**Product**
A guided compact pneumatic cylinder: a short double-acting air cylinder whose tool plate cannot turn.

**Who needs it**
Small automation shops and machine builders who order from our catalogue. They clamp, lift and gate parts where room is short, and have none for a separate guide.

**Ratings**
- Bore 25 mm, stroke 40 mm, 1 to 10 bar
- Pushes a load of 206 N at 6 bar
- Lying level, carries a 1 kg tool at 500 mm/s and stops it at both ends with no adjustment and no metal contact
- With 0.4 N m on the tool, the tool plate stays within 1 degree of the rear mounting holes
- Proof pressure 15 bar

**Room and mass**
- Fits a space 46 x 46 mm and 105 mm long when retracted, air fittings aside
- 400 g at most

**Must fit**
- Rear: M5 threads on a 26 mm square and a 6 H9 centring hole, 4 deep
- Tool: two M5 threads and two 5 H8 holes, alternating on a 22 mm circle, round a 14 H9 recess, 2 deep
- Air: M5 ports, both on one side
- The usual magnetic cylinder switches, on at least two sides. Their slot is 5.2 wide at the mouth, and 6.5 wide and 3.8 high inside.

**Surroundings**
- Indoors, 5 to 60 degrees C
- Filtered air to ISO 8573-1 class 7:4:4, without oil; no greasing by the user

**Volume and cost**
- 5,000 a year
- Factory cost 40 dollars at most

**Our shop and suppliers**
We mill, turn, grind, hone, saw, mould plastics and assemble. Regular suppliers cast, forge, head, extrude, stamp, sinter, weld, plate and anodise, and stock seals, bearings and fasteners.

## Design

**What the ratings ask**

A 25 mm bore has 491 mm² of area, so it pushes 295 N at 6 bar and 491 N at 10. The 206 N load is 70 per cent of the first figure, which leaves the rest for friction and acceleration. With a 10 mm rod the return pull is 247 and 412 N.

The 1 kg tool and about 0.11 kg of moving parts carry ½ × 1.11 × 0.5² = 0.14 J into each end. The 0.4 N m must be held at full stroke, where everything hangs furthest out.

**Stopping the tool from turning**

A profiled piston rod would take no extra room, but the usual lip seal needs a round rod. Guide rods beside the body would be stiff. But a 40 mm body leaves 6 mm of the 46 allowed, and a 6 mm rod in a 9 mm bush does not fit there. So two guide rods run inside the body, in opposite corners of the 26 mm square, 18.4 from the axis.

Each rod takes 0.4 / (2 × 0.0184) = 11 N. At full stroke 45 mm of it stands free between bush and yoke. The stress at the collar, where an M4 thread hollows the rod, is 11 × 45 / 16.3 mm³ = 30 MPa. Bending turns the yoke by about 0.09 degrees, and the 0.06 play in the bushes by another 0.09.

Loose joints would cost more than that. The cap screws' heads have 0.3 of radial room in their pockets, or 0.9 degrees at one cap alone. A 3 mm dowel therefore sets each cap to the barrel within 0.15 degrees. Each guide rod has a collar pressed into the yoke, because its screw's head has 0.2 of radial room, another 0.6 degrees.

**Holding the body together**

Long screws through the whole body would be the simplest clamp, but the guide rods fill two corners. Short screws go into the barrel from each end instead: four at the rear, two at the front. At 10 bar the piston pushes on the front cap with 491 N, or 245 N a screw, which is 12 MPa on an M6 thread before preload. Landing at full speed is worse. If the end stop gives 0.65 mm, it takes up 0.14 + 491 × 0.00065 = 0.46 J and peaks at about 2 × 0.46 / 0.00065 = 1,400 N, or 35 MPa in each screw. The screws' tightening torque is still to be set: its preload must exceed those 700 N a screw, or the front cap lifts.

The rear mounting threads must lie on the same 26 mm square. Each screw therefore has an M5 thread inside its head, below the hexagon socket. An M5 thread would leave almost no wall in an M6 shank, so a 7.5 mm sleeve under the head surrounds it.

**Fitting 40 mm of stroke into 105**

Adjustable air cushions need spears of some 10 mm at each end, which would bring the retracted length to about 113. Elastic rings 2.25 thick do the job in the space at hand. Each lands in a recess 2 deep and sits on a seat 0.6 high, so it can give 0.85 before metal meets. I estimate 0.65 for the rated blow with 10 bar behind it. Four notches let air past a seated ring, so that the whole piston gets pressure at the start.

Between the recess floors lie the stroke, both rings and 8.1 of piston: 40 + 4.5 + 8.1 = 52.6. Each cap adds 13.45, so the body is 79.5 long. The 5.5 gap and the 8 mm yoke make 93.

**Barrel and caps**

The barrel is a 6063 extrusion. The die gives the three switch slots, the port rib and pilot holes in the corners, so only the ends, bore, dowel holes, threads and channels are cut. Milling slots and outline from solid would cost more on every piece. The bore is honed, then anodised.

The barrel's thinnest wall under pressure is 1.9, between the front cap's seat and a guide channel. At 15 bar it sees about 1.5 × 13 / 1.9 = 10 MPa.

Both caps are milled from 6061 flat bar. Slices of a solid profile would need the same boring, and I estimate 1.4 dollars more per cap. A die casting could be cheaper still, but boring the seats may open pores into the pressure space, and castings anodise poorly. The 40 dollar aim settles bar against profile; tightness rules out the casting.

The caps are 39.6 square, 0.2 inside the barrel on each side, so small errors do not stand out. The screw pockets open through the corners, where a closed pocket would leave a skin of about 0.4.

**Piston, rods and bearings**

The piston is two turned aluminium pieces with a ring magnet between them. The nut clamps through the retainer's hub, 2.2 long against the magnet's 2, so the brittle magnet carries no clamping load. An acetal band, 24.85 across, keeps the 24.6 metal off the bore.

The piston rod is 303 stainless, ground and polished. Plated bar would lose its coating at the flats and threads.

At full stroke the band and the rod bush are 12.6 apart, centre to centre. A 1 kg tool centred at the yoke's face, 62 ahead of the bush, would load the band with 48 N and the bush with 58 N, or 0.7 MPa. But the band has 0.15 of play against the bush's 0.04, so the bush may carry the tilt alone, with some 70 and 80 N at its edges. Its wear is to be tested.

The 63 mm guide rods still pass 3.7 beyond their bushes when extended. Retracted, they stop 3.25 short of the rear screws. They are cold headed with their collars: turning them from 9 mm bar would waste about 56 per cent of the section over most of the length. The collar screws, 30,000 a year, are headed too.

**Air and bought parts**

Each cap has one M5 port and 2 mm drillings to its own chamber. At 500 mm/s the air moves at up to 491 × 0.5 / 3.14 = 78 m/s in them. At the front, two crossing drillings pass round the rod bush.

Seals, O-rings, bushes, magnet, wear band, dowels, nut and button-head screws are catalogue items. The cylinder has no cables. Hoses and throttles belong to the user's machine, and switches slide into the slots.

**Putting it together**

Bushes go into the front cap on sizing mandrels, then the rod seal. The piston is stacked on the rod and its nut locked. Dowels and rear cap go on the barrel. The greased piston enters from the front through a 26 mm seat and a 20 degree cone, which closes its seal without a tool. The front cap follows, then the yoke with its guide rods pressed in.

The yoke's centre screw is tightened against a thin spanner on the rod's flats. Holes of 7 mm in the yoke pass a 6 mm key to the front screws, so the front cap and the moving parts come out together for a new piston seal.

**Check against the brief**

- Bore, stroke, double action: met, 25 and 40. Starting at 1 bar: to be tested, since only 49 N out and 41 N back stand against seal friction.
- 206 N at 6 bar: met by calculation. 295 - 206 leaves 89 N for friction, which usually takes 10 to 15 per cent of the push, or up to 44 N.
- 1 kg at 500 mm/s: to be tested, for wear of the rod bush and for cushion travel, estimated at 0.65 of 0.85. A ring some 30 per cent softer would let metal meet, so its stiffness at 60 degrees must be measured first, and a harder grade chosen if it falls that far.
- Within 1 degree under 0.4 N m: met by calculation, about 0.5 at full stroke with both caps' errors added.
- 15 bar: to be tested; the barrel's 10 MPa is far below the 170 or so at which 6063-T6 yields.
- Room: met, 40 x 41.5 x 93 in 46 x 46 x 105.
- Mass: 350 g estimated, to be weighed.
- Mounting, tool, port and switch sizes: met as drawn. Rear: M5 on a 26 square, 6 H9 x 4. Tool: M5 and 5 H8 on a 22 circle, 14 H9 x 2. Both M5 ports are on one side, and slots of 5.2, 6.5 and 3.8 on three. Switching through the wall: to be tested.
- 5 to 60 degrees, dry air, greased for life: to be tested.
- 5,000 a year: not shown. The processes suit it, but machine hours and suppliers' capacity must be worked out.
- 40 dollars: not costed. Extrusion, heading, bar-milled caps and catalogue seals serve it, but parts, machine time and assembly must be added up before release.

**Limits for the catalogue, and what stays open**

- The short bearing span lets the extended yoke tip by about 0.3 mm each way: 0.04 / 8 × 62.
- A 20 kg load may arrive at only about 120 mm/s.
- Stopping the 1 kg tool takes about 1,400 - 491 = 900 N. On top of the nut's 2,100 N, that puts up to 180 MPa into the piston rod's 4.6 mm necks. Annealed 303 yields from about 200, and the twist of tightening and the grooves' notches come on top. So the rod isn't released yet: its fatigue must be calculated, and cold-drawn bar of a stated yield strength specified or the necks thickened.
- Tightening a tool's M5 screws to 6 N m with the yoke extended and unheld would put about 450 MPa into the guide rods. The yoke must be retracted and held by its sides.
- The two front threads take a plate of 4 mm at most, with flush screws: 5.5 less 0.5 of collar and 0.85 of cushion.
- The rod's flats end only 0.2 outside the wiper when retracted, and can dip under it as the cushion gives. Their ramps lift the lip; if it wears there in the life test, the flats must be shortened.
- The guide bushes have no wipers, and the user must guard the gap behind the yoke.
- Without air, only friction holds the load. For lifting, our catalogue must therefore tell the user to fit a pilot-operated check valve with a manual release at the port whose air carries the load. Like the throttles, it belongs to the user's machine. That the cylinder then holds 206 N is to be tested before release for lifting.

design.py (build123d, millimetres) builds the pieces and their assembly, and ends with product, the parts list, where each made piece names the folder of its shop programs. Its other words: bodies: what moves as one, the first standing still; joins: how the copies of a body hold; joints: a tree, each at 0 in the pose drawn; stops: copies that meet at the end of a range; order: each copy with the way it comes from, and how far; show: about six seconds of the product at work; stands: false if it is held, hung or bolted down; mounted: what a wall, door or bench holds; carries: the load of its use; yearly: how many are made in a year; spec: the ratings, loads, sizes and flows of such a product; drives: what moves each axis; tools: tool points with their payload.

FILE: design.py
"""Guided compact pneumatic cylinder: double acting, bore 25, stroke 40, 1 to 10 bar."""

from math import pi, radians, sqrt, tan

from build123d import *


# Every piece is built along its own z, which is the cylinder's axis; the port rib lies toward its -y.

# Cylinder
BORE = 25
STROKE = 40
BODY_LENGTH = 79.5
BARREL_LENGTH = 54
CAP_THICK = (BODY_LENGTH - BARREL_LENGTH) / 2
SCREW_SQUARE = 26  # UNITOP compact cylinder pattern for bore 25
CORNER = SCREW_SQUARE / 2
EDGE, FINE_EDGE = 0.3, 0.15  # broken edges and lead-ins
WORK_BAR, MOST_BAR, PROOF_BAR = 6, 10, 15

# ISO metric threads: pitch by diameter
PITCH = {4: 0.7, 5: 0.8, 6: 1.0}
DRILL_POINT = 140

# Outline of barrel, caps and yoke
BARREL_SIDE = 40
CAP_SIDE = 39.6
YOKE_SIDE = 39
CORNER_RADIUS = 7
RIB_HEIGHT = 1.5
RIB_WIDTH, RIB_SLOPE = 14, 30
RIB_CREST_RADIUS, RIB_FOOT_RADIUS = 2, 4.5
SLOT_MOUTH = 5.2  # T-slot for size 8 cylinder switches
SLOT_WIDTH, SLOT_HEIGHT = 6.5, 3.8  # the room behind its lips
SLOT_RADIUS = 1.7  # round enough for an end mill in caps and yoke
SLOT_FLOOR = 15.2  # from the axis
LIP_RADIUS = 0.4

# Barrel; its bore is honed to H8 and Ra 0.4, then anodised
MOUTH_D, MOUTH_DEPTH = 26, 2.6  # H8 seat for a cap; the piston seal, 25.7 as fitted, passes it untouched
MOUTH_LEAD, LEAD_ANGLE = 0.6, 30  # lets the cap's O-ring in
CONE_ANGLE = 20  # from the seat to the bore: closes the piston seal, and ends 0.7 short of its middle when metal meets
CONE_END = MOUTH_DEPTH + (MOUTH_D - BORE) / 2 / tan(radians(CONE_ANGLE))
TIE_THREAD = 6
TIE_DEPTH, TIE_DRILLED = 13, 15
TIE_SINK = 0.8  # clears the screw's plain shank
CORNER_HOLE = 4  # as extruded
CHANNEL_D = 7  # room for a guide rod
CHANNEL_DEPTH = 43.5

# A dowel in the wall behind the port rib clocks each cap to the barrel within 0.15 degrees
DOWEL_D, DOWEL_LENGTH = 3, 8  # ISO 2338 m6
DOWEL_X, DOWEL_Y = 6, -16.5
DOWEL_PRESSED = 5  # its depth in the barrel's H7 hole
DOWEL_SLIP_D, DOWEL_SLIP_DEPTH = DOWEL_D + 0.03, 3.4  # the cap's hole
DOWEL_DRILL, DOWEL_DRILL_PAST = 2.8, 0.8  # ahead of the reamer

# Both caps
SPIGOT_D = MOUTH_D - 0.06
SPIGOT_LENGTH = 2.7
CAP_RING_BORE, RING_CORD = 23, 1.5  # metric O-ring
GLAND_DEPTH, GLAND_WIDTH = 1.2, 1.9  # 18 to 20 % squeeze, 78 % fill
CAP_GLAND_D = MOUTH_D - 2 * GLAND_DEPTH
RECESS_D, RECESS_DEPTH = 20.4, 2  # the cushion lands on its floor
RECESS_FLOOR = CAP_THICK + SPIGOT_LENGTH - RECESS_DEPTH
POCKET_D = 12.6
POCKET_DEPTH = 7.25
POCKET_LIP = 10.5  # from the axis to where a pocket opens through the corner
SLEEVE_HOLE = 8.2
PORT_THREAD = 5  # M5 air port
PORT_FROM_END = 8
PORT_DEPTH, PORT_DRILLED = 5.5, 7.5
PORT_FACE = CAP_SIDE / 2 + RIB_HEIGHT
AIR_D = 2

# Rear cap
LOCATING_D, LOCATING_DEPTH = 6, 4  # 6 H9 centring hole
NUT_ROOM_D, NUT_ROOM_FLOOR = 13, 6.5

# Front cap
SEAL_D = 14
SEAL_DEPTH = 4.6
CATCH_D, CATCH_FROM, CATCH_WIDTH = 15.6, 0.9, 1.5  # groove for the rod seal's bead
ROD_BUSH_D, ROD_BUSH_LENGTH = 13, 8
GUIDE_BUSH_D = 9
GUIDE_BUSH_LENGTH = 10
GUIDE_SEAT_DEPTH = GUIDE_BUSH_LENGTH + EDGE
ROD_BUSH_PRESS, GUIDE_BUSH_PRESS = 0.04, 0.035  # sintered bushes, s7 in an H7 seat
ROD_BUSH_CLOSES, GUIDE_BUSH_CLOSES = 0.03, 0.02  # their bores come so much over size (E7), and pressing closes them to H7
ROD_HOLE = 11
AIR_RADIUS = 9  # where the front port's drilling enters the bore
AIR_ACROSS = PORT_FACE - AIR_RADIUS + AIR_D / 4  # depths of the two crossing drillings
AIR_ALONG = RECESS_FLOOR - PORT_FROM_END + AIR_D / 4
VENT_WIDTH, VENT_DEPTH = 2, 0.5  # lets a guide channel breathe

# Collar screw
HEAD_D, HEAD_HEIGHT = 12, 7
HEAD_RADIUS = 0.8
TIP_EDGE = 0.5
SOCKET_KEY = 6  # ISO 2936
SOCKET_FLATS = SOCKET_KEY + 0.08  # the ISO 4762 socket for that key, 6.02 to 6.14 when plated
SOCKET_DEPTH = 3
SOCKET_FLOOR = HEAD_HEIGHT - SOCKET_DEPTH
SLEEVE_D, SLEEVE_LENGTH = 7.5, 3
SHANK_LENGTH, SHANK_THREAD = 15, 9
SHANK_BLANK = TIE_THREAD - 0.65 * PITCH[TIE_THREAD]
SHANK_CONE = (SLEEVE_D - SHANK_BLANK) / 2 / tan(radians(LEAD_ANGLE))
MOUNT_THREAD = 5  # M5 mounting thread
MOUNT_DEPTH, MOUNT_DRILLED = 6, 7.4  # below the socket

# Piston, magnet retainer and what they carry
PISTON_D = 24.6
LAND = 0.8  # beside the seal, and the retainer's flange
SEAL_GROOVE_D, SEAL_GROOVE_WIDTH = 19, 2.3
PISTON_SEAL_WIDTH, PISTON_SEAL_SQUEEZE = 2.1, 0.2  # at the bore and at the groove's floor, 12 % in all
WAIST_RADIUS, WAIST_DEPTH = 1, 0.4  # the seal fills 77 % of its groove
MAGNET_BORE, MAGNET_D, MAGNET_THICK = 14, 20, 2
MAGNET_PLAY = 0.3  # on its diameters
CUP_D = MAGNET_D + MAGNET_PLAY
MAGNET_HUB_D, MAGNET_HUB_LENGTH = MAGNET_BORE - MAGNET_PLAY, MAGNET_THICK + 0.2  # the nut clamps through this hub
SKIRT_D, SKIRT_LENGTH = 22, MAGNET_THICK + 0.1  # the wear band's seat, round the magnet
BAND_WIDTH, BAND_PLAY, BAND_GAP = 2, 0.15, 1
SEAT_D, SEAT_HEIGHT = 17.4, 0.6  # raises a cushion, so that it can give 0.85 before metal meets
NECK_D, NECK_WIDTH = 11, 1  # a cushion snaps into it
BEAD_D, HUB_LENGTH = 11.8, 1.6
RING_LEAD = 0.5  # lets the rod's O-ring into the piston
PISTON_RIM = SKIRT_LENGTH + 2 * LAND + SEAL_GROOVE_WIDTH
PISTON_SEAT = PISTON_RIM + SEAT_HEIGHT
PISTON_LENGTH = PISTON_SEAT + HUB_LENGTH
RETAINER_RIM = MAGNET_HUB_LENGTH + LAND
RETAINER_SEAT = RETAINER_RIM + SEAT_HEIGHT
RETAINER_LENGTH = RETAINER_SEAT + HUB_LENGTH
CUSHION_D = 17  # 95 Shore A; 1 kg at 0.5 m/s and 10 bar press it in by about 0.65
CUSHION_THICK = (BODY_LENGTH - 2 * RECESS_FLOOR - STROKE - (PISTON_SEAT - SKIRT_LENGTH) - RETAINER_SEAT) / 2
CUSHION_BORE, CUSHION_RELIEF, CUSHION_LIP = NECK_D - 0.2, BEAD_D + 0.4, NECK_WIDTH - 0.1
NOTCH_COUNT, NOTCH_WIDTH, NOTCH_DEPTH = 4, 2, 0.7  # air passes a seated cushion

# Yoke
YOKE_THICK = 8
YOKE_GAP = 5.5  # to the front cap, retracted
TOOL_CIRCLE = 22  # two M5 and two 5 H8 holes for the user's tool
TOOL_THREAD, TOOL_DOWEL = 5, 5
TOOL_OFFSET = TOOL_CIRCLE / 2 / sqrt(2)
ACCESS_D = 7  # passes the key to the front collar screws
CENTRING_D, CENTRING_DEPTH = 14, 2  # 14 H9 centring recess
PILOT_DEPTH = 1  # takes the rod's end
ROD_SCREW, ROD_SCREW_LENGTH = 5, 10
ROD_SCREW_HEAD, ROD_SCREW_HOLE, ROD_SCREW_SINK = 2.75, 5.5, 10  # ISO 7380 button head
ROD_SCREW_SUNK = CENTRING_DEPTH + ROD_SCREW_HEAD + 0.25  # the head stays under the floor of the centring recess
GUIDE_SCREW, GUIDE_SCREW_LENGTH = 4, 8
GUIDE_SCREW_HEAD, GUIDE_SCREW_HOLE, GUIDE_SCREW_SINK = 2.2, 4.5, 8  # ISO 7380 button head
GUIDE_SCREW_SUNK = GUIDE_SCREW_HEAD + 0.2
COLLAR_SEAT_D = 8  # H7 seat for a guide rod's collar
COLLAR_SEAT_DEPTH = 3.5

# Piston rod and guide rods
ROD_NOMINAL, GUIDE_NOMINAL = 10, 6
ROD_D, GUIDE_D = ROD_NOMINAL - 0.04, GUIDE_NOMINAL - 0.06
ROD_FLATS, ROD_FLAT_LENGTH = 8, 4.1  # each flat runs out in a 30 degree ramp that lifts the rod seal's lip, and rests outside the wiper
ROD_TAPPED, ROD_DRILLED = 10, 12.5
JOURNAL_NOMINAL = 7  # the piston's seat
JOURNAL_D = JOURNAL_NOMINAL - 0.03
STUD_THREAD, STUD_LENGTH = 6, 6.5
RELIEF_D, RELIEF_WIDTH = 4.6, 1.5
ROD_RING_BORE, ROD_GLAND_FROM = 4.5, 2.1  # O-ring between rod and piston; its groove's distance from the shoulder
ROD_GLAND_D = JOURNAL_NOMINAL - 2 * GLAND_DEPTH
JOURNAL_LENGTH = PISTON_LENGTH - SKIRT_LENGTH + RETAINER_LENGTH - RELIEF_WIDTH
TAIL_LENGTH = JOURNAL_LENGTH + RELIEF_WIDTH + STUD_LENGTH
NUT_FLATS, NUT_HEIGHT = 10, 5.2
GUIDE_LENGTH = 63
COLLAR_D, COLLAR_LENGTH = COLLAR_SEAT_D + 0.02, COLLAR_SEAT_DEPTH + 0.5  # pressed into the yoke, and shows as a ring on its back
COLLAR_FROM = GUIDE_LENGTH - COLLAR_LENGTH
GUIDE_TAPPED, GUIDE_DRILLED = 7.2, 9.3

# Type label
LABEL_LENGTH, LABEL_WIDTH, LABEL_THICK, LABEL_RADIUS = 20.5, 9.5, 0.1, 1
LABEL_FROM_SEAM, LABEL_FROM_AXIS = 1, 3.2

# Places along the axis, extended, from the rear face
AXIS_HEIGHT = BARREL_SIDE / 2 + RIB_HEIGHT
YOKE_AT = BODY_LENGTH + YOKE_GAP + STROKE
YOKE_FACE = YOKE_AT + YOKE_THICK
PISTON_AT = BODY_LENGTH - RECESS_FLOOR - CUSHION_THICK - PISTON_SEAT
RETAINER_AT = PISTON_AT + SKIRT_LENGTH
SHOULDER_AT = PISTON_AT + PISTON_LENGTH
ROD_LENGTH = YOKE_AT + PILOT_DEPTH - SHOULDER_AT

# Corners, seen from the front; the front cap is turned over, so its own x is the opposite
GUIDE_CORNERS = [(CORNER, CORNER), (-CORNER, -CORNER)]
SCREW_CORNERS = [(-CORNER, CORNER), (CORNER, -CORNER)]
ALL_CORNERS = GUIDE_CORNERS + SCREW_CORNERS
CAP_GUIDES = [(-x, y) for x, y in GUIDE_CORNERS]
CAP_SCREWS = [(-x, y) for x, y in SCREW_CORNERS]
TOOL_THREADS = [(TOOL_OFFSET, TOOL_OFFSET), (-TOOL_OFFSET, -TOOL_OFFSET)]
TOOL_DOWELS = [(-x, y) for x, y in TOOL_THREADS]
CAP_DOWEL = (DOWEL_X, DOWEL_Y)
FRONT_DOWEL = (-DOWEL_X, DOWEL_Y)
# From each guide hole to the far face and to the underside
VENTS = [(CAP_GUIDES[0], (-BARREL_SIDE / 2, CORNER)), (CAP_GUIDES[1], (CORNER, -BARREL_SIDE / 2))]

PORT_PLANE = Plane((0, -PORT_FACE, PORT_FROM_END), x_dir=(1, 0, 0), z_dir=(0, -1, 0))
ON_BASE = (Align.CENTER, Align.CENTER, Align.MIN)


def core_d(thread):
    return thread - PITCH[thread]


def point_length(d):
    return d / 2 / tan(radians(DRILL_POINT / 2))


def half_section(*points):
    """A turned shape's half section from (radius, z) corners."""
    with BuildSketch(Plane.XZ) as section:
        Polygon(*points, align=None)
    return section.sketch


def drilled(d, depth):
    """Half section of a drilled hole that runs down from z = 0."""
    return [(d / 2, -depth), (0, -depth - point_length(d)), (0, 0)]


def blind_hole(d, depth):
    with BuildPart() as hole:
        revolve(half_section((d / 2, 0), *drilled(d, depth)), Axis.Z)
    return hole.part


def tapped_hole(thread, tapped, depth, sink=FINE_EDGE):
    """A countersunk blind thread that runs down from z = 0."""
    r, core = thread / 2, core_d(thread)
    with BuildPart() as hole:
        revolve(half_section((r + sink, 0), (r, -sink), (r, -tapped), (core / 2, -tapped), *drilled(core, depth)), Axis.Z)
    return hole.part


def dowel_hole(d, depth):
    """A countersunk, reamed blind hole that runs down from z = 0."""
    r = d / 2
    with BuildPart() as hole:
        revolve(half_section((r + EDGE, 0), (r, -EDGE), (r, -depth), (DOWEL_DRILL / 2, -depth), *drilled(DOWEL_DRILL, depth + DOWEL_DRILL_PAST)), Axis.Z)
    return hole.part


def sleeve(bore, d, length, edge=0):
    with BuildPart() as part:
        Cylinder(d / 2, length, align=ON_BASE)
        Hole(bore / 2)
        if edge:
            chamfer(part.edges().filter_by(GeomType.CIRCLE), edge)
    return part.part


def rims(part, z, *diameters):
    """The full circles of those diameters at height z."""
    circles = part.edges().filter_by(GeomType.CIRCLE).filter_by_position(Axis.Z, z - 0.01, z + 0.01)
    return [e for e in circles if e.is_closed and any(abs(2 * e.radius - d) < 0.01 for d in diameters)]


def plain_outline(side):
    """A rounded square with the port rib."""
    half, crest, foot = side / 2, RIB_WIDTH / 2, RIB_WIDTH / 2 + RIB_HEIGHT / tan(radians(RIB_SLOPE))
    with BuildSketch() as section:
        RectangleRounded(side, side, CORNER_RADIUS)
        Polygon((-foot, -half), (-crest, -half - RIB_HEIGHT), (crest, -half - RIB_HEIGHT), (foot, -half), align=None)
        fillet(section.vertices().group_by(Axis.Y)[0], RIB_CREST_RADIUS)
        fillet([v for v in section.vertices() if abs(abs(v.X) - foot) < 0.01], RIB_FOOT_RADIUS)
    return section.sketch


def outline(side):
    """The section of barrel, caps and yoke: switch slots in the three faces without the rib."""
    with BuildSketch() as section:
        add(plain_outline(side))
        with PolarLocations(SLOT_FLOOR + SLOT_HEIGHT / 2, 3, angular_range=270):
            RectangleRounded(SLOT_HEIGHT, SLOT_WIDTH, SLOT_RADIUS, mode=Mode.SUBTRACT)
        with PolarLocations(side / 2, 3, angular_range=270):
            Rectangle(SLOT_HEIGHT, SLOT_MOUTH, mode=Mode.SUBTRACT)
        fillet([v for v in section.vertices() if abs(min(abs(v.X), abs(v.Y)) - SLOT_MOUTH / 2) < 0.01], LIP_RADIUS)
    return section.sketch


def pockets(corners):
    """Round pockets for the collar screws' heads, open through the corners."""
    with BuildSketch() as section:
        with Locations(*corners):
            Circle(POCKET_D / 2)
        reach = (POCKET_LIP + POCKET_D / 2) / CORNER
        with Locations(*[(x * reach, y * reach) for x, y in corners]):
            Rectangle(POCKET_D, POCKET_D)
    return section.sketch


def cap_blank(corners):
    """What both caps share. The outer face is z = 0."""
    with BuildPart() as cap:
        extrude(outline(CAP_SIDE), CAP_THICK, dir=(0, 0, 1))
        extrude(pockets(corners), POCKET_DEPTH, dir=(0, 0, 1), mode=Mode.SUBTRACT)
        chamfer(cap.faces().sort_by(Axis.Z)[0].edges(), EDGE)
        with Locations(*corners):
            Cylinder(SLEEVE_HOLE / 2, CAP_THICK, align=ON_BASE, mode=Mode.SUBTRACT)
        chamfer(rims(cap, POCKET_DEPTH, SLEEVE_HOLE), EDGE)
        # Spigot, with the O-ring's groove at its root
        with Locations((0, 0, CAP_THICK)):
            Cylinder(CAP_GLAND_D / 2, GLAND_WIDTH, align=ON_BASE)
        with Locations((0, 0, CAP_THICK + GLAND_WIDTH)):
            Cylinder(SPIGOT_D / 2, SPIGOT_LENGTH - GLAND_WIDTH, align=ON_BASE)
        chamfer(rims(cap, CAP_THICK + SPIGOT_LENGTH, SPIGOT_D), EDGE)
        with Locations((0, 0, RECESS_FLOOR)):
            Cylinder(RECESS_D / 2, RECESS_DEPTH, align=ON_BASE, mode=Mode.SUBTRACT)
        with Locations(PORT_PLANE):
            add(tapped_hole(PORT_THREAD, PORT_DEPTH, PORT_DRILLED), mode=Mode.SUBTRACT)
        with Locations((*CAP_DOWEL, CAP_THICK)):
            add(dowel_hole(DOWEL_SLIP_D, DOWEL_SLIP_DEPTH), mode=Mode.SUBTRACT)
    return cap.part


def make_barrel():
    """The rear face is z = 0."""
    mouth = [(0, 0), (MOUTH_D / 2 + MOUTH_LEAD * tan(radians(LEAD_ANGLE)), 0), (MOUTH_D / 2, MOUTH_LEAD), (MOUTH_D / 2, MOUTH_DEPTH), (BORE / 2, CONE_END)]
    tie_hole = tapped_hole(TIE_THREAD, TIE_DEPTH, TIE_DRILLED, TIE_SINK)
    dowel_seat = dowel_hole(DOWEL_D, DOWEL_PRESSED)
    with BuildPart() as barrel:
        extrude(outline(BARREL_SIDE), BARREL_LENGTH, dir=(0, 0, 1))
        revolve(half_section(*mouth, *[(r, BARREL_LENGTH - z) for r, z in reversed(mouth)]), Axis.Z, mode=Mode.SUBTRACT)
        with Locations(*ALL_CORNERS):
            Cylinder(CORNER_HOLE / 2, BARREL_LENGTH, align=ON_BASE, mode=Mode.SUBTRACT)
            add(tie_hole, rotation=(180, 0, 0), mode=Mode.SUBTRACT)
        with Locations(CAP_DOWEL):
            add(dowel_seat, rotation=(180, 0, 0), mode=Mode.SUBTRACT)
        with Locations((0, 0, BARREL_LENGTH)):
            with Locations(FRONT_DOWEL):
                add(dowel_seat, mode=Mode.SUBTRACT)
            with Locations(*SCREW_CORNERS):
                add(tie_hole, mode=Mode.SUBTRACT)
            with Locations(*GUIDE_CORNERS):
                add(blind_hole(CHANNEL_D, CHANNEL_DEPTH), mode=Mode.SUBTRACT)
        chamfer(rims(barrel, BARREL_LENGTH, CHANNEL_D), EDGE)
    return barrel.part


def make_rear_cap():
    with BuildPart() as cap:
        add(cap_blank(ALL_CORNERS))
        Cylinder(LOCATING_D / 2, LOCATING_DEPTH, align=ON_BASE, mode=Mode.SUBTRACT)
        chamfer(rims(cap, 0, LOCATING_D), EDGE)
        with Locations((0, 0, NUT_ROOM_FLOOR)):
            Cylinder(NUT_ROOM_D / 2, CAP_THICK, align=ON_BASE, mode=Mode.SUBTRACT)
        # The port's drilling opens into the room for the piston nut
        with Locations(PORT_PLANE):
            Hole(AIR_D / 2, PORT_FACE)
    return cap.part


def make_front_cap():
    with BuildPart() as cap:
        add(cap_blank(CAP_SCREWS))
        # Seats of rod seal and rod bush
        Cylinder(ROD_HOLE / 2, RECESS_FLOOR, align=ON_BASE, mode=Mode.SUBTRACT)
        Cylinder(ROD_BUSH_D / 2, SEAL_DEPTH + ROD_BUSH_LENGTH, align=ON_BASE, mode=Mode.SUBTRACT)
        Cylinder(SEAL_D / 2, SEAL_DEPTH, align=ON_BASE, mode=Mode.SUBTRACT)
        with Locations((0, 0, CATCH_FROM)):
            Cylinder(CATCH_D / 2, CATCH_WIDTH, align=ON_BASE, mode=Mode.SUBTRACT)
        # Seats of the guide bushes
        with Locations(*CAP_GUIDES):
            Cylinder(CHANNEL_D / 2, CAP_THICK, align=ON_BASE, mode=Mode.SUBTRACT)
            Cylinder(GUIDE_BUSH_D / 2, GUIDE_SEAT_DEPTH, align=ON_BASE, mode=Mode.SUBTRACT)
        chamfer(rims(cap, 0, SEAL_D, GUIDE_BUSH_D) + rims(cap, SEAL_DEPTH, ROD_BUSH_D) + rims(cap, RECESS_FLOOR, ROD_HOLE), EDGE)
        # Two crossing drillings lead from the port past the bush
        with Locations(PORT_PLANE):
            add(blind_hole(AIR_D, AIR_ACROSS), mode=Mode.SUBTRACT)
        with Locations((0, -AIR_RADIUS, RECESS_FLOOR)):
            add(blind_hole(AIR_D, AIR_ALONG), mode=Mode.SUBTRACT)
        with BuildSketch(Plane.XY.offset(CAP_THICK)):
            for start, end in VENTS:
                SlotArc(Edge.make_line(start, end), VENT_WIDTH)
        extrude(amount=-VENT_DEPTH, mode=Mode.SUBTRACT)
    return cap.part


def make_yoke():
    """The face toward the cylinder is z = 0."""
    with BuildPart() as yoke:
        extrude(outline(YOKE_SIDE), YOKE_THICK, dir=(0, 0, 1))
        chamfer(yoke.faces().filter_by(Plane.XY).edges(), EDGE)
        with Locations((0, 0, YOKE_THICK)):
            CounterBoreHole(ROD_SCREW_HOLE / 2, ROD_SCREW_SINK / 2, ROD_SCREW_SUNK)
            Hole(CENTRING_D / 2, CENTRING_DEPTH)
            with Locations(*GUIDE_CORNERS):
                CounterBoreHole(GUIDE_SCREW_HOLE / 2, GUIDE_SCREW_SINK / 2, GUIDE_SCREW_SUNK)
            with Locations(*SCREW_CORNERS):
                Hole(ACCESS_D / 2)
            with Locations(*TOOL_THREADS):
                Hole(TOOL_THREAD / 2)
            with Locations(*TOOL_DOWELS):
                Hole(TOOL_DOWEL / 2)
        Cylinder(ROD_NOMINAL / 2, PILOT_DEPTH, align=ON_BASE, mode=Mode.SUBTRACT)
        with Locations(*GUIDE_CORNERS):
            Cylinder(COLLAR_SEAT_D / 2, COLLAR_SEAT_DEPTH, align=ON_BASE, mode=Mode.SUBTRACT)
        chamfer(rims(yoke, 0, ROD_NOMINAL, COLLAR_SEAT_D) + rims(yoke, YOKE_THICK, CENTRING_D), EDGE)
        chamfer(rims(yoke, 0, TOOL_THREAD, TOOL_DOWEL, ACCESS_D) + rims(yoke, YOKE_THICK, TOOL_THREAD, TOOL_DOWEL, ACCESS_D, GUIDE_SCREW_SINK), FINE_EDGE)
    return yoke.part


def make_collar_screw():
    """The face under the head is z = 0."""
    thread_from = SHANK_LENGTH - SHANK_THREAD
    with BuildPart() as screw:
        Cylinder(HEAD_D / 2, HEAD_HEIGHT, align=ON_BASE)
        fillet(rims(screw, HEAD_HEIGHT, HEAD_D), HEAD_RADIUS)
        revolve(half_section(
            (0, 0), (SLEEVE_D / 2, 0), (SLEEVE_D / 2, -SLEEVE_LENGTH), (SHANK_BLANK / 2, -SLEEVE_LENGTH - SHANK_CONE),
            (SHANK_BLANK / 2, -thread_from), (TIE_THREAD / 2, -thread_from), (TIE_THREAD / 2, -SHANK_LENGTH), (0, -SHANK_LENGTH)), Axis.Z)
        chamfer(rims(screw, -SHANK_LENGTH, TIE_THREAD), TIP_EDGE)
        with BuildSketch(Plane.XY.offset(HEAD_HEIGHT)):
            RegularPolygon(SOCKET_FLATS / 2, 6, major_radius=False)
        extrude(amount=-SOCKET_DEPTH, mode=Mode.SUBTRACT)
        with Locations((0, 0, SOCKET_FLOOR)):
            add(tapped_hole(MOUNT_THREAD, MOUNT_DEPTH, MOUNT_DRILLED), mode=Mode.SUBTRACT)
    return screw.part


def make_piston_rod():
    """The shoulder for the piston is z = 0."""
    with BuildPart() as rod:
        Cylinder(ROD_D / 2, ROD_LENGTH, align=ON_BASE)
        for d, length, start in ((JOURNAL_D, JOURNAL_LENGTH, -JOURNAL_LENGTH), (RELIEF_D, RELIEF_WIDTH, STUD_LENGTH - TAIL_LENGTH), (STUD_THREAD, STUD_LENGTH, -TAIL_LENGTH)):
            with Locations((0, 0, start)):
                Cylinder(d / 2, length, align=ON_BASE)
        with Locations((0, 0, -ROD_GLAND_FROM - GLAND_WIDTH)):
            add(sleeve(ROD_GLAND_D, ROD_D, GLAND_WIDTH), mode=Mode.SUBTRACT)
        chamfer(rims(rod, ROD_LENGTH, ROD_D) + rims(rod, -JOURNAL_LENGTH, JOURNAL_D), EDGE)
        chamfer(rims(rod, -TAIL_LENGTH, STUD_THREAD), (STUD_THREAD - RELIEF_D) / 2)
        with Locations((0, 0, ROD_LENGTH)):
            add(tapped_hole(ROD_SCREW, ROD_TAPPED, ROD_DRILLED), mode=Mode.SUBTRACT)
        # Spanner flats with their ramps
        flat_from, ramp = ROD_LENGTH - ROD_FLAT_LENGTH, (ROD_D - ROD_FLATS / 2) / tan(radians(LEAD_ANGLE))
        with BuildSketch(Plane.XZ):
            Polygon((ROD_FLATS / 2, ROD_LENGTH), (ROD_FLATS / 2, flat_from), (ROD_D, flat_from - ramp), (ROD_D, ROD_LENGTH), align=None)
            mirror(about=Plane.YZ)
        extrude(amount=ROD_D, both=True, mode=Mode.SUBTRACT)
    return rod.part


def make_guide_rod():
    """The free end is z = 0."""
    with BuildPart() as rod:
        Cylinder(GUIDE_D / 2, GUIDE_LENGTH, align=ON_BASE)
        with Locations((0, 0, COLLAR_FROM)):
            Cylinder(COLLAR_D / 2, COLLAR_LENGTH, align=ON_BASE)
        chamfer(rims(rod, 0, GUIDE_D), 2 * EDGE)
        chamfer(rims(rod, GUIDE_LENGTH, COLLAR_D), EDGE)
        fillet(rims(rod, COLLAR_FROM, GUIDE_D, COLLAR_D), EDGE)
        with Locations((0, 0, GUIDE_LENGTH)):
            add(tapped_hole(GUIDE_SCREW, GUIDE_TAPPED, GUIDE_DRILLED), mode=Mode.SUBTRACT)
    return rod.part


def cushion_hub(z):
    """Corners of the seat, neck and bead that carry a cushion on a face at z, and of the bore's end."""
    seat, bead, end = z + SEAT_HEIGHT, z + SEAT_HEIGHT + NECK_WIDTH, z + SEAT_HEIGHT + HUB_LENGTH
    return [(SEAT_D / 2, z), (SEAT_D / 2, seat), (NECK_D / 2, seat), (NECK_D / 2, bead), (BEAD_D / 2, bead), (BEAD_D / 2, end), (JOURNAL_NOMINAL / 2, end)]


def make_piston():
    """The end of the skirt is z = 0."""
    groove_from = SKIRT_LENGTH + LAND
    groove_to = groove_from + SEAL_GROOVE_WIDTH
    r = PISTON_D / 2
    with BuildPart() as piston:
        revolve(half_section(
            (JOURNAL_NOMINAL / 2, 0), (SKIRT_D / 2, 0), (SKIRT_D / 2, SKIRT_LENGTH), (r, SKIRT_LENGTH), (r, groove_from),
            (SEAL_GROOVE_D / 2, groove_from), (SEAL_GROOVE_D / 2, groove_to), (r, groove_to), (r, PISTON_RIM), *cushion_hub(PISTON_RIM)), Axis.Z)
        Cylinder(CUP_D / 2, SKIRT_LENGTH, align=ON_BASE, mode=Mode.SUBTRACT)
        chamfer(rims(piston, 0, CUP_D) + rims(piston, PISTON_RIM, PISTON_D) + rims(piston, PISTON_LENGTH, BEAD_D), EDGE)
        chamfer(rims(piston, 0, SKIRT_D), FINE_EDGE)
        chamfer(rims(piston, PISTON_LENGTH, JOURNAL_NOMINAL), RING_LEAD)
    return piston.part


def make_magnet_retainer():
    """The face that bears on the piston is z = 0."""
    r = PISTON_D / 2
    with BuildPart() as retainer:
        revolve(half_section(
            (JOURNAL_NOMINAL / 2, 0), (MAGNET_HUB_D / 2, 0), (MAGNET_HUB_D / 2, MAGNET_HUB_LENGTH), (r, MAGNET_HUB_LENGTH),
            (r, RETAINER_RIM), *cushion_hub(RETAINER_RIM)), Axis.Z)
        chamfer(rims(retainer, 0, JOURNAL_NOMINAL, MAGNET_HUB_D) + rims(retainer, RETAINER_RIM, PISTON_D) + rims(retainer, RETAINER_LENGTH, BEAD_D), EDGE)
    return retainer.part


def make_cushion():
    """Its back is z = 0."""
    with BuildPart() as cushion:
        Cylinder(CUSHION_D / 2, CUSHION_THICK, align=ON_BASE)
        with Locations((0, 0, CUSHION_THICK)):
            CounterBoreHole(CUSHION_BORE / 2, CUSHION_RELIEF / 2, CUSHION_THICK - CUSHION_LIP)
        with BuildSketch(Plane.XY.offset(CUSHION_THICK)):
            with PolarLocations(CUSHION_D / 2, NOTCH_COUNT):
                Rectangle(CUSHION_D / 2, NOTCH_WIDTH)
        extrude(amount=-NOTCH_DEPTH, mode=Mode.SUBTRACT)
    return cushion.part


# Bought parts


def o_ring(bore):
    with BuildPart() as ring:
        Torus((bore + RING_CORD) / 2, RING_CORD / 2)
    return ring.part


def button_screw(thread, length, head_d, head_height, key):
    """ISO 7380."""
    rim, crown = (head_d / 2, 0.15 * head_height), (0.4 * thread, head_height)
    with BuildPart() as screw:
        with BuildSketch(Plane.XZ):
            with BuildLine():
                Polyline(crown, (0, head_height), (0, -length), (thread / 2, -length), (thread / 2, 0), (head_d / 2, 0), rim)
                RadiusArc(rim, crown, -0.6 * head_d)
            make_face()
        revolve(axis=Axis.Z)
        chamfer(rims(screw, -length, thread), thread / 10)
        with BuildSketch(Plane.XY.offset(head_height)):
            RegularPolygon(key / 2, 6, major_radius=False)
        extrude(amount=-0.7 * head_height, mode=Mode.SUBTRACT)
    return screw.part


def make_rod_screw():
    return button_screw(ROD_SCREW, ROD_SCREW_LENGTH, head_d=9.5, head_height=ROD_SCREW_HEAD, key=3)


def make_guide_screw():
    return button_screw(GUIDE_SCREW, GUIDE_SCREW_LENGTH, head_d=7.6, head_height=GUIDE_SCREW_HEAD, key=2.5)


def make_dowel():
    """ISO 2338."""
    with BuildPart() as dowel:
        Cylinder(DOWEL_D / 2, DOWEL_LENGTH, align=ON_BASE)
        chamfer(dowel.edges().filter_by(GeomType.CIRCLE), EDGE)
    return dowel.part


def make_piston_nut():
    """ISO 4032."""
    with BuildPart() as nut:
        with BuildSketch():
            RegularPolygon(NUT_FLATS / 2, 6, major_radius=False)
        extrude(amount=NUT_HEIGHT)
        Hole(STUD_THREAD / 2)
    return nut.part


def make_rod_bush():
    """Drawn as delivered."""
    return sleeve(ROD_NOMINAL + ROD_BUSH_CLOSES, ROD_BUSH_D + ROD_BUSH_PRESS, ROD_BUSH_LENGTH, EDGE)


def make_guide_bush():
    """Drawn as delivered."""
    return sleeve(GUIDE_NOMINAL + GUIDE_BUSH_CLOSES, GUIDE_BUSH_D + GUIDE_BUSH_PRESS, GUIDE_BUSH_LENGTH, EDGE)


def make_cap_o_ring():
    return o_ring(CAP_RING_BORE)


def make_piston_o_ring():
    return o_ring(ROD_RING_BORE)


def make_magnet():
    return sleeve(MAGNET_BORE, MAGNET_D, MAGNET_THICK)


def make_wear_band():
    with BuildPart() as band:
        add(sleeve(SKIRT_D, BORE - BAND_PLAY, BAND_WIDTH, FINE_EDGE))
        with Locations((0, BORE / 2, 0)):
            Box(BAND_GAP, BORE / 2, BAND_WIDTH, align=ON_BASE, mode=Mode.SUBTRACT)
    return band.part


def make_piston_seal():
    """A double-acting ring of waisted section, drawn free. Its middle plane is z = 0."""
    with BuildPart() as seal:
        with BuildSketch(Plane.XZ):
            with Locations(((BORE + SEAL_GROOVE_D) / 4, 0)):
                SlotOverall((BORE - SEAL_GROOVE_D) / 2 + 2 * PISTON_SEAL_SQUEEZE, PISTON_SEAL_WIDTH)
                with GridLocations(0, PISTON_SEAL_WIDTH + 2 * (WAIST_RADIUS - WAIST_DEPTH), 1, 2):
                    Circle(WAIST_RADIUS, mode=Mode.SUBTRACT)
        revolve(axis=Axis.Z)
    return seal.part


def make_rod_seal():
    """A U-cup with a wiper lip and a snap bead, drawn free. The cap's face is z = 0, and the cup opens toward +z."""
    rod, seat, bead, back = ROD_NOMINAL / 2, SEAL_D / 2, CATCH_D / 2 - 0.05, SEAL_DEPTH - 0.2
    wiper = [(rod + 0.2, 0.6), (rod - 0.15, -0.5), (rod + 0.3, -0.5), (rod + 1, 0)]
    outside = [(seat, 0), (seat, CATCH_FROM), (bead, CATCH_FROM), (bead, CATCH_FROM + CATCH_WIDTH / 2), (seat, CATCH_FROM + CATCH_WIDTH)]
    lips = [(seat + 0.25, back - 0.4), (seat - 0.4, back), (seat - 0.8, back - 1.8), (rod + 0.8, back - 1.8), (rod + 0.4, back), (rod - 0.25, back - 0.4), (rod + 0.2, back - 2.2)]
    with BuildPart() as seal:
        revolve(half_section(*wiper, *outside, *lips), Axis.Z)
    return seal.part


def make_label():
    with BuildPart() as label:
        with BuildSketch():
            RectangleRounded(LABEL_LENGTH, LABEL_WIDTH, LABEL_RADIUS, align=Align.MIN)
        extrude(amount=LABEL_THICK)
    return label.part


def forward(x, y=0, z=0):
    """A place on or beside the axis, with the piece's z toward the yoke."""
    return Plane((x, y, AXIS_HEIGHT + z), x_dir=(0, 1, 0), z_dir=(1, 0, 0)).location


def backward(x, y=0, z=0):
    return Plane((x, y, AXIS_HEIGHT + z), x_dir=(0, -1, 0), z_dir=(-1, 0, 0)).location

if __name__ == "__main__":
    collar_screw, cap_o_ring, cushion = make_collar_screw(), make_cap_o_ring(), make_cushion()
    guide_rod, guide_bush, guide_screw, dowel = make_guide_rod(), make_guide_bush(), make_guide_screw(), make_dowel()
    assembly = Compound(children=[
        forward(CAP_THICK) * make_barrel(),  # Barrel-1
        forward(0) * make_rear_cap(),  # Rear cap-1
        backward(BODY_LENGTH) * make_front_cap(),  # Front cap-1
        *[backward(POCKET_DEPTH, *corner) * collar_screw for corner in ALL_CORNERS],  # Collar screw
        *[forward(BODY_LENGTH - POCKET_DEPTH, *corner) * collar_screw for corner in SCREW_CORNERS],  # Collar screw
        backward(CAP_THICK + DOWEL_PRESSED, *CAP_DOWEL) * dowel,  # Dowel-1
        forward(BODY_LENGTH - CAP_THICK - DOWEL_PRESSED, *FRONT_DOWEL) * dowel,  # Dowel-2
        forward(CAP_THICK + GLAND_WIDTH / 2) * cap_o_ring,  # Cap O-ring-1
        forward(BODY_LENGTH - CAP_THICK - GLAND_WIDTH / 2) * cap_o_ring,  # Cap O-ring-2
        backward(BODY_LENGTH) * make_rod_seal(),  # Rod seal-1
        backward(BODY_LENGTH - SEAL_DEPTH) * make_rod_bush(),  # Rod bush-1
        *[forward(BODY_LENGTH - GUIDE_SEAT_DEPTH, *corner) * guide_bush for corner in GUIDE_CORNERS],  # Guide bush
        Location((CAP_THICK + LABEL_FROM_SEAM, -BARREL_SIDE / 2, AXIS_HEIGHT + LABEL_FROM_AXIS), (90, 0, 0)) * make_label(),  # Label-1
        forward(SHOULDER_AT) * make_piston_rod(),  # Piston rod-1
        forward(PISTON_AT) * make_piston(),  # Piston-1
        forward(PISTON_AT + PISTON_RIM - LAND - SEAL_GROOVE_WIDTH / 2) * make_piston_seal(),  # Piston seal-1
        forward(SHOULDER_AT - ROD_GLAND_FROM - GLAND_WIDTH / 2) * make_piston_o_ring(),  # Piston O-ring-1
        backward(RETAINER_AT) * make_magnet(),  # Magnet-1
        backward(RETAINER_AT) * make_wear_band(),  # Wear band-1
        backward(RETAINER_AT) * make_magnet_retainer(),  # Magnet retainer-1
        backward(RETAINER_AT - RETAINER_LENGTH) * make_piston_nut(),  # Piston nut-1
        backward(RETAINER_AT - RETAINER_SEAT) * cushion,  # Cushion-1
        forward(PISTON_AT + PISTON_SEAT) * cushion,  # Cushion-2
        forward(YOKE_AT) * make_yoke(),  # Yoke-1
        forward(YOKE_FACE - ROD_SCREW_SUNK) * make_rod_screw(),  # Rod screw-1
        *[forward(YOKE_AT + COLLAR_SEAT_DEPTH - GUIDE_LENGTH, *corner) * guide_rod for corner in GUIDE_CORNERS],  # Guide rod
        *[forward(YOKE_FACE - GUIDE_SCREW_SUNK, *corner) * guide_screw for corner in GUIDE_CORNERS],  # Guide screw
    ])


def thread(d, start, end, male=False):
    return {"male": male, "d": d, "pitch": PITCH[d], "from": list(start), "to": list(end)}


def copies(name, *numbers):
    return [f"{name}-{n}" for n in numbers]


def put(names, way, travel):
    return {"put": names, "from": way, "travel": travel}


FRONT, REAR = [1, 0, 0], [-1, 0, 0]
TOOL_POINT = [YOKE_FACE, 0, AXIS_HEIGHT]
PORT = thread(PORT_THREAD, (0, -PORT_FACE, PORT_FROM_END), (0, PORT_DEPTH - PORT_FACE, PORT_FROM_END))
PUSH_PER_BAR = pi / 4 * BORE**2 / 10  # N

product = {
    "name": "Guided compact pneumatic cylinder, bore 25, stroke 40",
    "yearly": 5000,
    "pieces": {
        "Barrel": {"folder": "barrel", "material": "aluminium 6063-T6", "finish": "aluminium", "threads": [
            *[thread(TIE_THREAD, (*c, 0), (*c, TIE_DEPTH)) for c in ALL_CORNERS],
            *[thread(TIE_THREAD, (*c, BARREL_LENGTH), (*c, BARREL_LENGTH - TIE_DEPTH)) for c in SCREW_CORNERS]]},
        "Rear cap": {"folder": "rear_cap", "material": "aluminium 6061-T6", "finish": "aluminium", "threads": [PORT]},
        "Front cap": {"folder": "front_cap", "material": "aluminium 6061-T6", "finish": "aluminium", "threads": [PORT]},
        "Yoke": {"folder": "yoke", "material": "aluminium 6061-T6", "finish": "aluminium", "threads": [
            thread(TOOL_THREAD, (*c, YOKE_THICK), (*c, 0)) for c in TOOL_THREADS]},
        "Collar screw": {"folder": "collar_screw", "material": "bolt steel 23MnB4", "finish": "zinc steel", "threads": [
            thread(TIE_THREAD, (0, 0, SHANK_THREAD - SHANK_LENGTH), (0, 0, -SHANK_LENGTH), male=True),
            thread(MOUNT_THREAD, (0, 0, SOCKET_FLOOR), (0, 0, SOCKET_FLOOR - MOUNT_DEPTH))]},
        "Piston rod": {"folder": "piston_rod", "material": "stainless steel 303", "finish": "polished stainless steel"},
        "Guide rod": {"folder": "guide_rod", "material": "stainless steel 304", "finish": "polished stainless steel"},
        "Piston": {"folder": "piston", "material": "aluminium 6061-T6", "finish": "aluminium"},
        "Magnet retainer": {"folder": "magnet_retainer", "material": "aluminium 6061-T6", "finish": "aluminium"},
        "Cushion": {"folder": "cushion", "material": "TPU", "finish": "#d9b45a plastic"},
        "Rod bush": {"bought": "sintered bronze bush 10x13x8, E7/s7, oil filled", "material": "sintered bronze", "finish": "bronze", "grams": 3},
        "Guide bush": {"bought": "sintered bronze bush 6x9x10, E7/s7, oil filled", "material": "sintered bronze", "finish": "bronze", "grams": 2.4},
        "Rod seal": {"bought": "pneumatic rod seal with wiper 10x14, polyurethane", "material": "TPU", "finish": "black rubber", "grams": 0.4},
        "Piston seal": {"bought": "pneumatic piston seal 25x19x2.1, double acting, NBR", "material": "rubber NBR", "finish": "black rubber", "grams": 0.5},
        "Cap O-ring": {"bought": f"ORING {CAP_RING_BORE}x{RING_CORD}", "material": "rubber NBR"},
        "Piston O-ring": {"bought": f"ORING {ROD_RING_BORE}x{RING_CORD}", "material": "rubber NBR"},
        "Wear band": {"bought": "split piston guide ring 25x22x2, acetal", "material": "acetal (POM)", "finish": "white plastic", "grams": 0.3},
        "Magnet": {"bought": "ring magnet 20x14x2, bonded NdFeB, epoxy coated, axial", "finish": "#3a3230 plastic", "grams": 1.9},
        "Piston nut": {"bought": f"ISO4032 M{STUD_THREAD}"},
        "Rod screw": {"bought": f"ISO7380 M{ROD_SCREW}x{ROD_SCREW_LENGTH}"},
        "Guide screw": {"bought": f"ISO7380 M{GUIDE_SCREW}x{GUIDE_SCREW_LENGTH}"},
        "Dowel": {"bought": f"ISO2338 {DOWEL_D}x{DOWEL_LENGTH}"},
        "Label": {"bought": "self-adhesive polyester label 20.5x9.5", "material": "PET", "finish": "#b9b9ac plastic", "grams": 0.03},
    },
    "bodies": {
        "body": ["Barrel-1"],
        "slide": ["Piston rod-1", "Piston-1", "Piston seal-1", "Piston O-ring-1", "Magnet-1", "Wear band-1", "Magnet retainer-1", "Piston nut-1",
                  "Yoke-1", "Rod screw-1", *[f"{name}-{n}" for name in ("Cushion", "Guide rod", "Guide screw") for n in (1, 2)]],
    },
    "joins": [
        ["Rod bush-1", "Front cap-1", "press"],
        ["Guide bush-1", "Front cap-1", "press"],
        ["Guide bush-2", "Front cap-1", "press"],
        ["Dowel-1", "Barrel-1", "press"],
        ["Dowel-2", "Barrel-1", "press"],
        ["Guide rod-1", "Yoke-1", "press"],
        ["Guide rod-2", "Yoke-1", "press"],
        ["Rod seal-1", "Front cap-1", "snap"],
        ["Cushion-1", "Magnet retainer-1", "snap"],
        ["Cushion-2", "Piston-1", "snap"],
        ["Label-1", "Barrel-1", "glue"],
        # Medium-strength thread locker: the nut at 2.5 N m, the rod screw at 3 and the guide screws at 2
        ["Piston nut-1", "Piston rod-1", "glue"],
        ["Rod screw-1", "Piston rod-1", "glue"],
        ["Guide screw-1", "Guide rod-1", "glue"],
        ["Guide screw-2", "Guide rod-2", "glue"],
    ],
    "joints": [{"name": "stroke", "type": "slide", "on": "body", "moves": "slide", "at": [BODY_LENGTH, 0, AXIS_HEIGHT], "axis": FRONT, "range": [-STROKE, 0]}],
    "stops": [
        {"joint": "stroke", "at": 0, "between": ["Cushion-2", "Front cap-1"]},
        {"joint": "stroke", "at": -STROKE, "between": ["Cushion-1", "Rear cap-1"]},
    ],
    # Supply: filtered air, 1 to 10 bar, from the host machine's 5/2 valve to the two M5 ports. The rear port extends, the front port retracts.
    # The air is of ISO 8573-1 class 7:4:4 and needs no oil: bore, rods and seals are greased for life on assembly.
    # The cylinder has no electrics; the user's switches slide into the slots and sense the piston's magnet.
    # The host's throttles set the speed, and its guard covers the gap between yoke and front cap.
    # The ratings are the push before seal friction, 295 N at 6 bar and 491 at 10; the pull is 247 and 412
    "drives": [{"joint": "stroke", "by": ["Barrel-1", "Piston-1"], "rated": round(WORK_BAR * PUSH_PER_BAR), "peak": round(MOST_BAR * PUSH_PER_BAR), "speed": 500}],
    # Lying level the yoke carries a tool of 1 kg at full speed. Along the axis it moves 70 % of the push at 6 bar,
    # about 20 kg, which the cushions can stop only from 120 mm/s
    # In use the guides take 0.4 N m about the axis. A tool's screws are tightened with the yoke retracted and held by its sides.
    "tools": [{"on": "Yoke-1", "at": TOOL_POINT, "payload_kg": 1}],
    "carries": [{"on": ["Yoke-1"], "newtons": round(0.7 * WORK_BAR * PUSH_PER_BAR), "way": REAR}],
    # Grease: lithium soap, NLGI 2, fit for NBR and polyurethane, about 0.6 g in all. Every O-ring goes on with a film of it.
    "order": [
        {"group": "rear cap", "steps": [{"put": ["Rear cap-1"]}, put(["Cap O-ring-1"], FRONT, 10)]},
        # Each bush is pressed in on a shouldered m5 mandrel, which sizes its bore to H7: 0.04 of play on the piston rod, 0.06 on a guide rod.
        # The rod seal is packed with grease between lip and wiper.
        {"group": "front cap", "steps": [
            {"put": ["Front cap-1"]},
            put(["Rod bush-1", *copies("Guide bush", 1, 2)], FRONT, 20),
            put(["Rod seal-1"], FRONT, 10),
            put(["Cap O-ring-2"], REAR, 10)]},
        # A fitting sleeve takes the O-ring over the stud
        {"group": "rod", "steps": [{"put": ["Piston rod-1"]}, put(["Piston O-ring-1"], REAR, 20)]},
        {"group": "piston", "steps": [
            {"put": ["Piston-1"]},
            put(["Cushion-2"], FRONT, 10),
            put(["Piston seal-1"], FRONT, 10),
            put(["@rod"], FRONT, 25),
            put(["Magnet-1"], REAR, 20),
            put(["Wear band-1"], REAR, 20),
            put(["Magnet retainer-1"], REAR, 20),
            put(["Cushion-1"], REAR, 20),
            put(["Piston nut-1"], REAR, 15)]},
        # The guide rods are pressed home in their seats, which hold them while their screws are tightened.
        # These seats and the bushes' are each cut in one clamping with the piston rod's, true to 0.01, so nothing is aligned by hand.
        {"group": "yoke", "steps": [
            {"put": ["Yoke-1"]},
            put(copies("Guide rod", 1, 2), REAR, 15),
            put(copies("Guide screw", 1, 2), FRONT, 20)]},
        {"put": ["Barrel-1"]},
        put(["Dowel-1"], REAR, 10),
        put(["Dowel-2"], FRONT, 10),
        put(["@rear cap"], REAR, 15),
        put(copies("Collar screw", 1, 2, 3, 4), REAR, 30),
        # The bore is greased from end to end, and so are piston seal, wear band and piston rod
        put(["@piston"], FRONT, 30),
        put(["@front cap"], FRONT, 70),
        put(copies("Collar screw", 5, 6), FRONT, 30),
        put(["@yoke"], FRONT, 70),
        # The rod screw is tightened against a thin spanner on the flats, with the yoke pushed in and held by its sides
        put(["Rod screw-1"], FRONT, 20),
        put(["Label-1"], [0, -1, 0], 10),
    ],
    "stands": False,
    # The host's M5 screws go into the heads of the four rear collar screws. The two front ones take only a plate of 4 at most,
    # with flush ISO 10642 countersunk screws: the retracted yoke leaves 5.5, less the collars' 0.5 and the cushion's 0.85.
    "mounted": copies("Collar screw", 1, 2, 3, 4),
    "show": [
        {"move": {"stroke": -STROKE}, "seconds": 1.5},
        {"move": {"stroke": 0}, "seconds": 1.5},
        {"move": {"stroke": -STROKE}, "seconds": 0.75},
        {"move": {"stroke": 0}, "seconds": 0.75},
        {"move": {"stroke": -STROKE}, "seconds": 0.75},
        {"move": {"stroke": 0}, "seconds": 0.75},
    ],
    "spec": {
        "size": [YOKE_FACE, BARREL_SIDE, BARREL_SIDE + RIB_HEIGHT],
        "grams": 350,
        "mates": [["Rear cap-1", "M5"], ["Front cap-1", "M5"], ["Collar screw-1", "M5"], ["Yoke-1", "M5"], ["Rear cap-1", f"holes {SCREW_SQUARE}"], ["Yoke-1", f"PCD {TOOL_CIRCLE}"]],
        "loads": [
            {"in": "Barrel-1", "bar": PROOF_BAR},
            {"on": "Yoke-1", "newtons": round(MOST_BAR * PUSH_PER_BAR), "way": REAR, "at": TOOL_POINT},
        ],
        # Each flow ends in its own chamber, which fills and empties through the same port
        "flows": [
            {"of": "air", "bar": MOST_BAR, "in": [PORT_FROM_END, 0, 1], "out": [CAP_THICK + SPIGOT_LENGTH + 1, 0, AXIS_HEIGHT], "bore": AIR_D},
            {"of": "air", "bar": MOST_BAR, "in": [BODY_LENGTH - PORT_FROM_END, 0, 1], "out": [PISTON_AT, 0, AXIS_HEIGHT - AIR_RADIUS], "open": {"stroke": -STROKE}, "bore": AIR_D},
        ],
    },
}
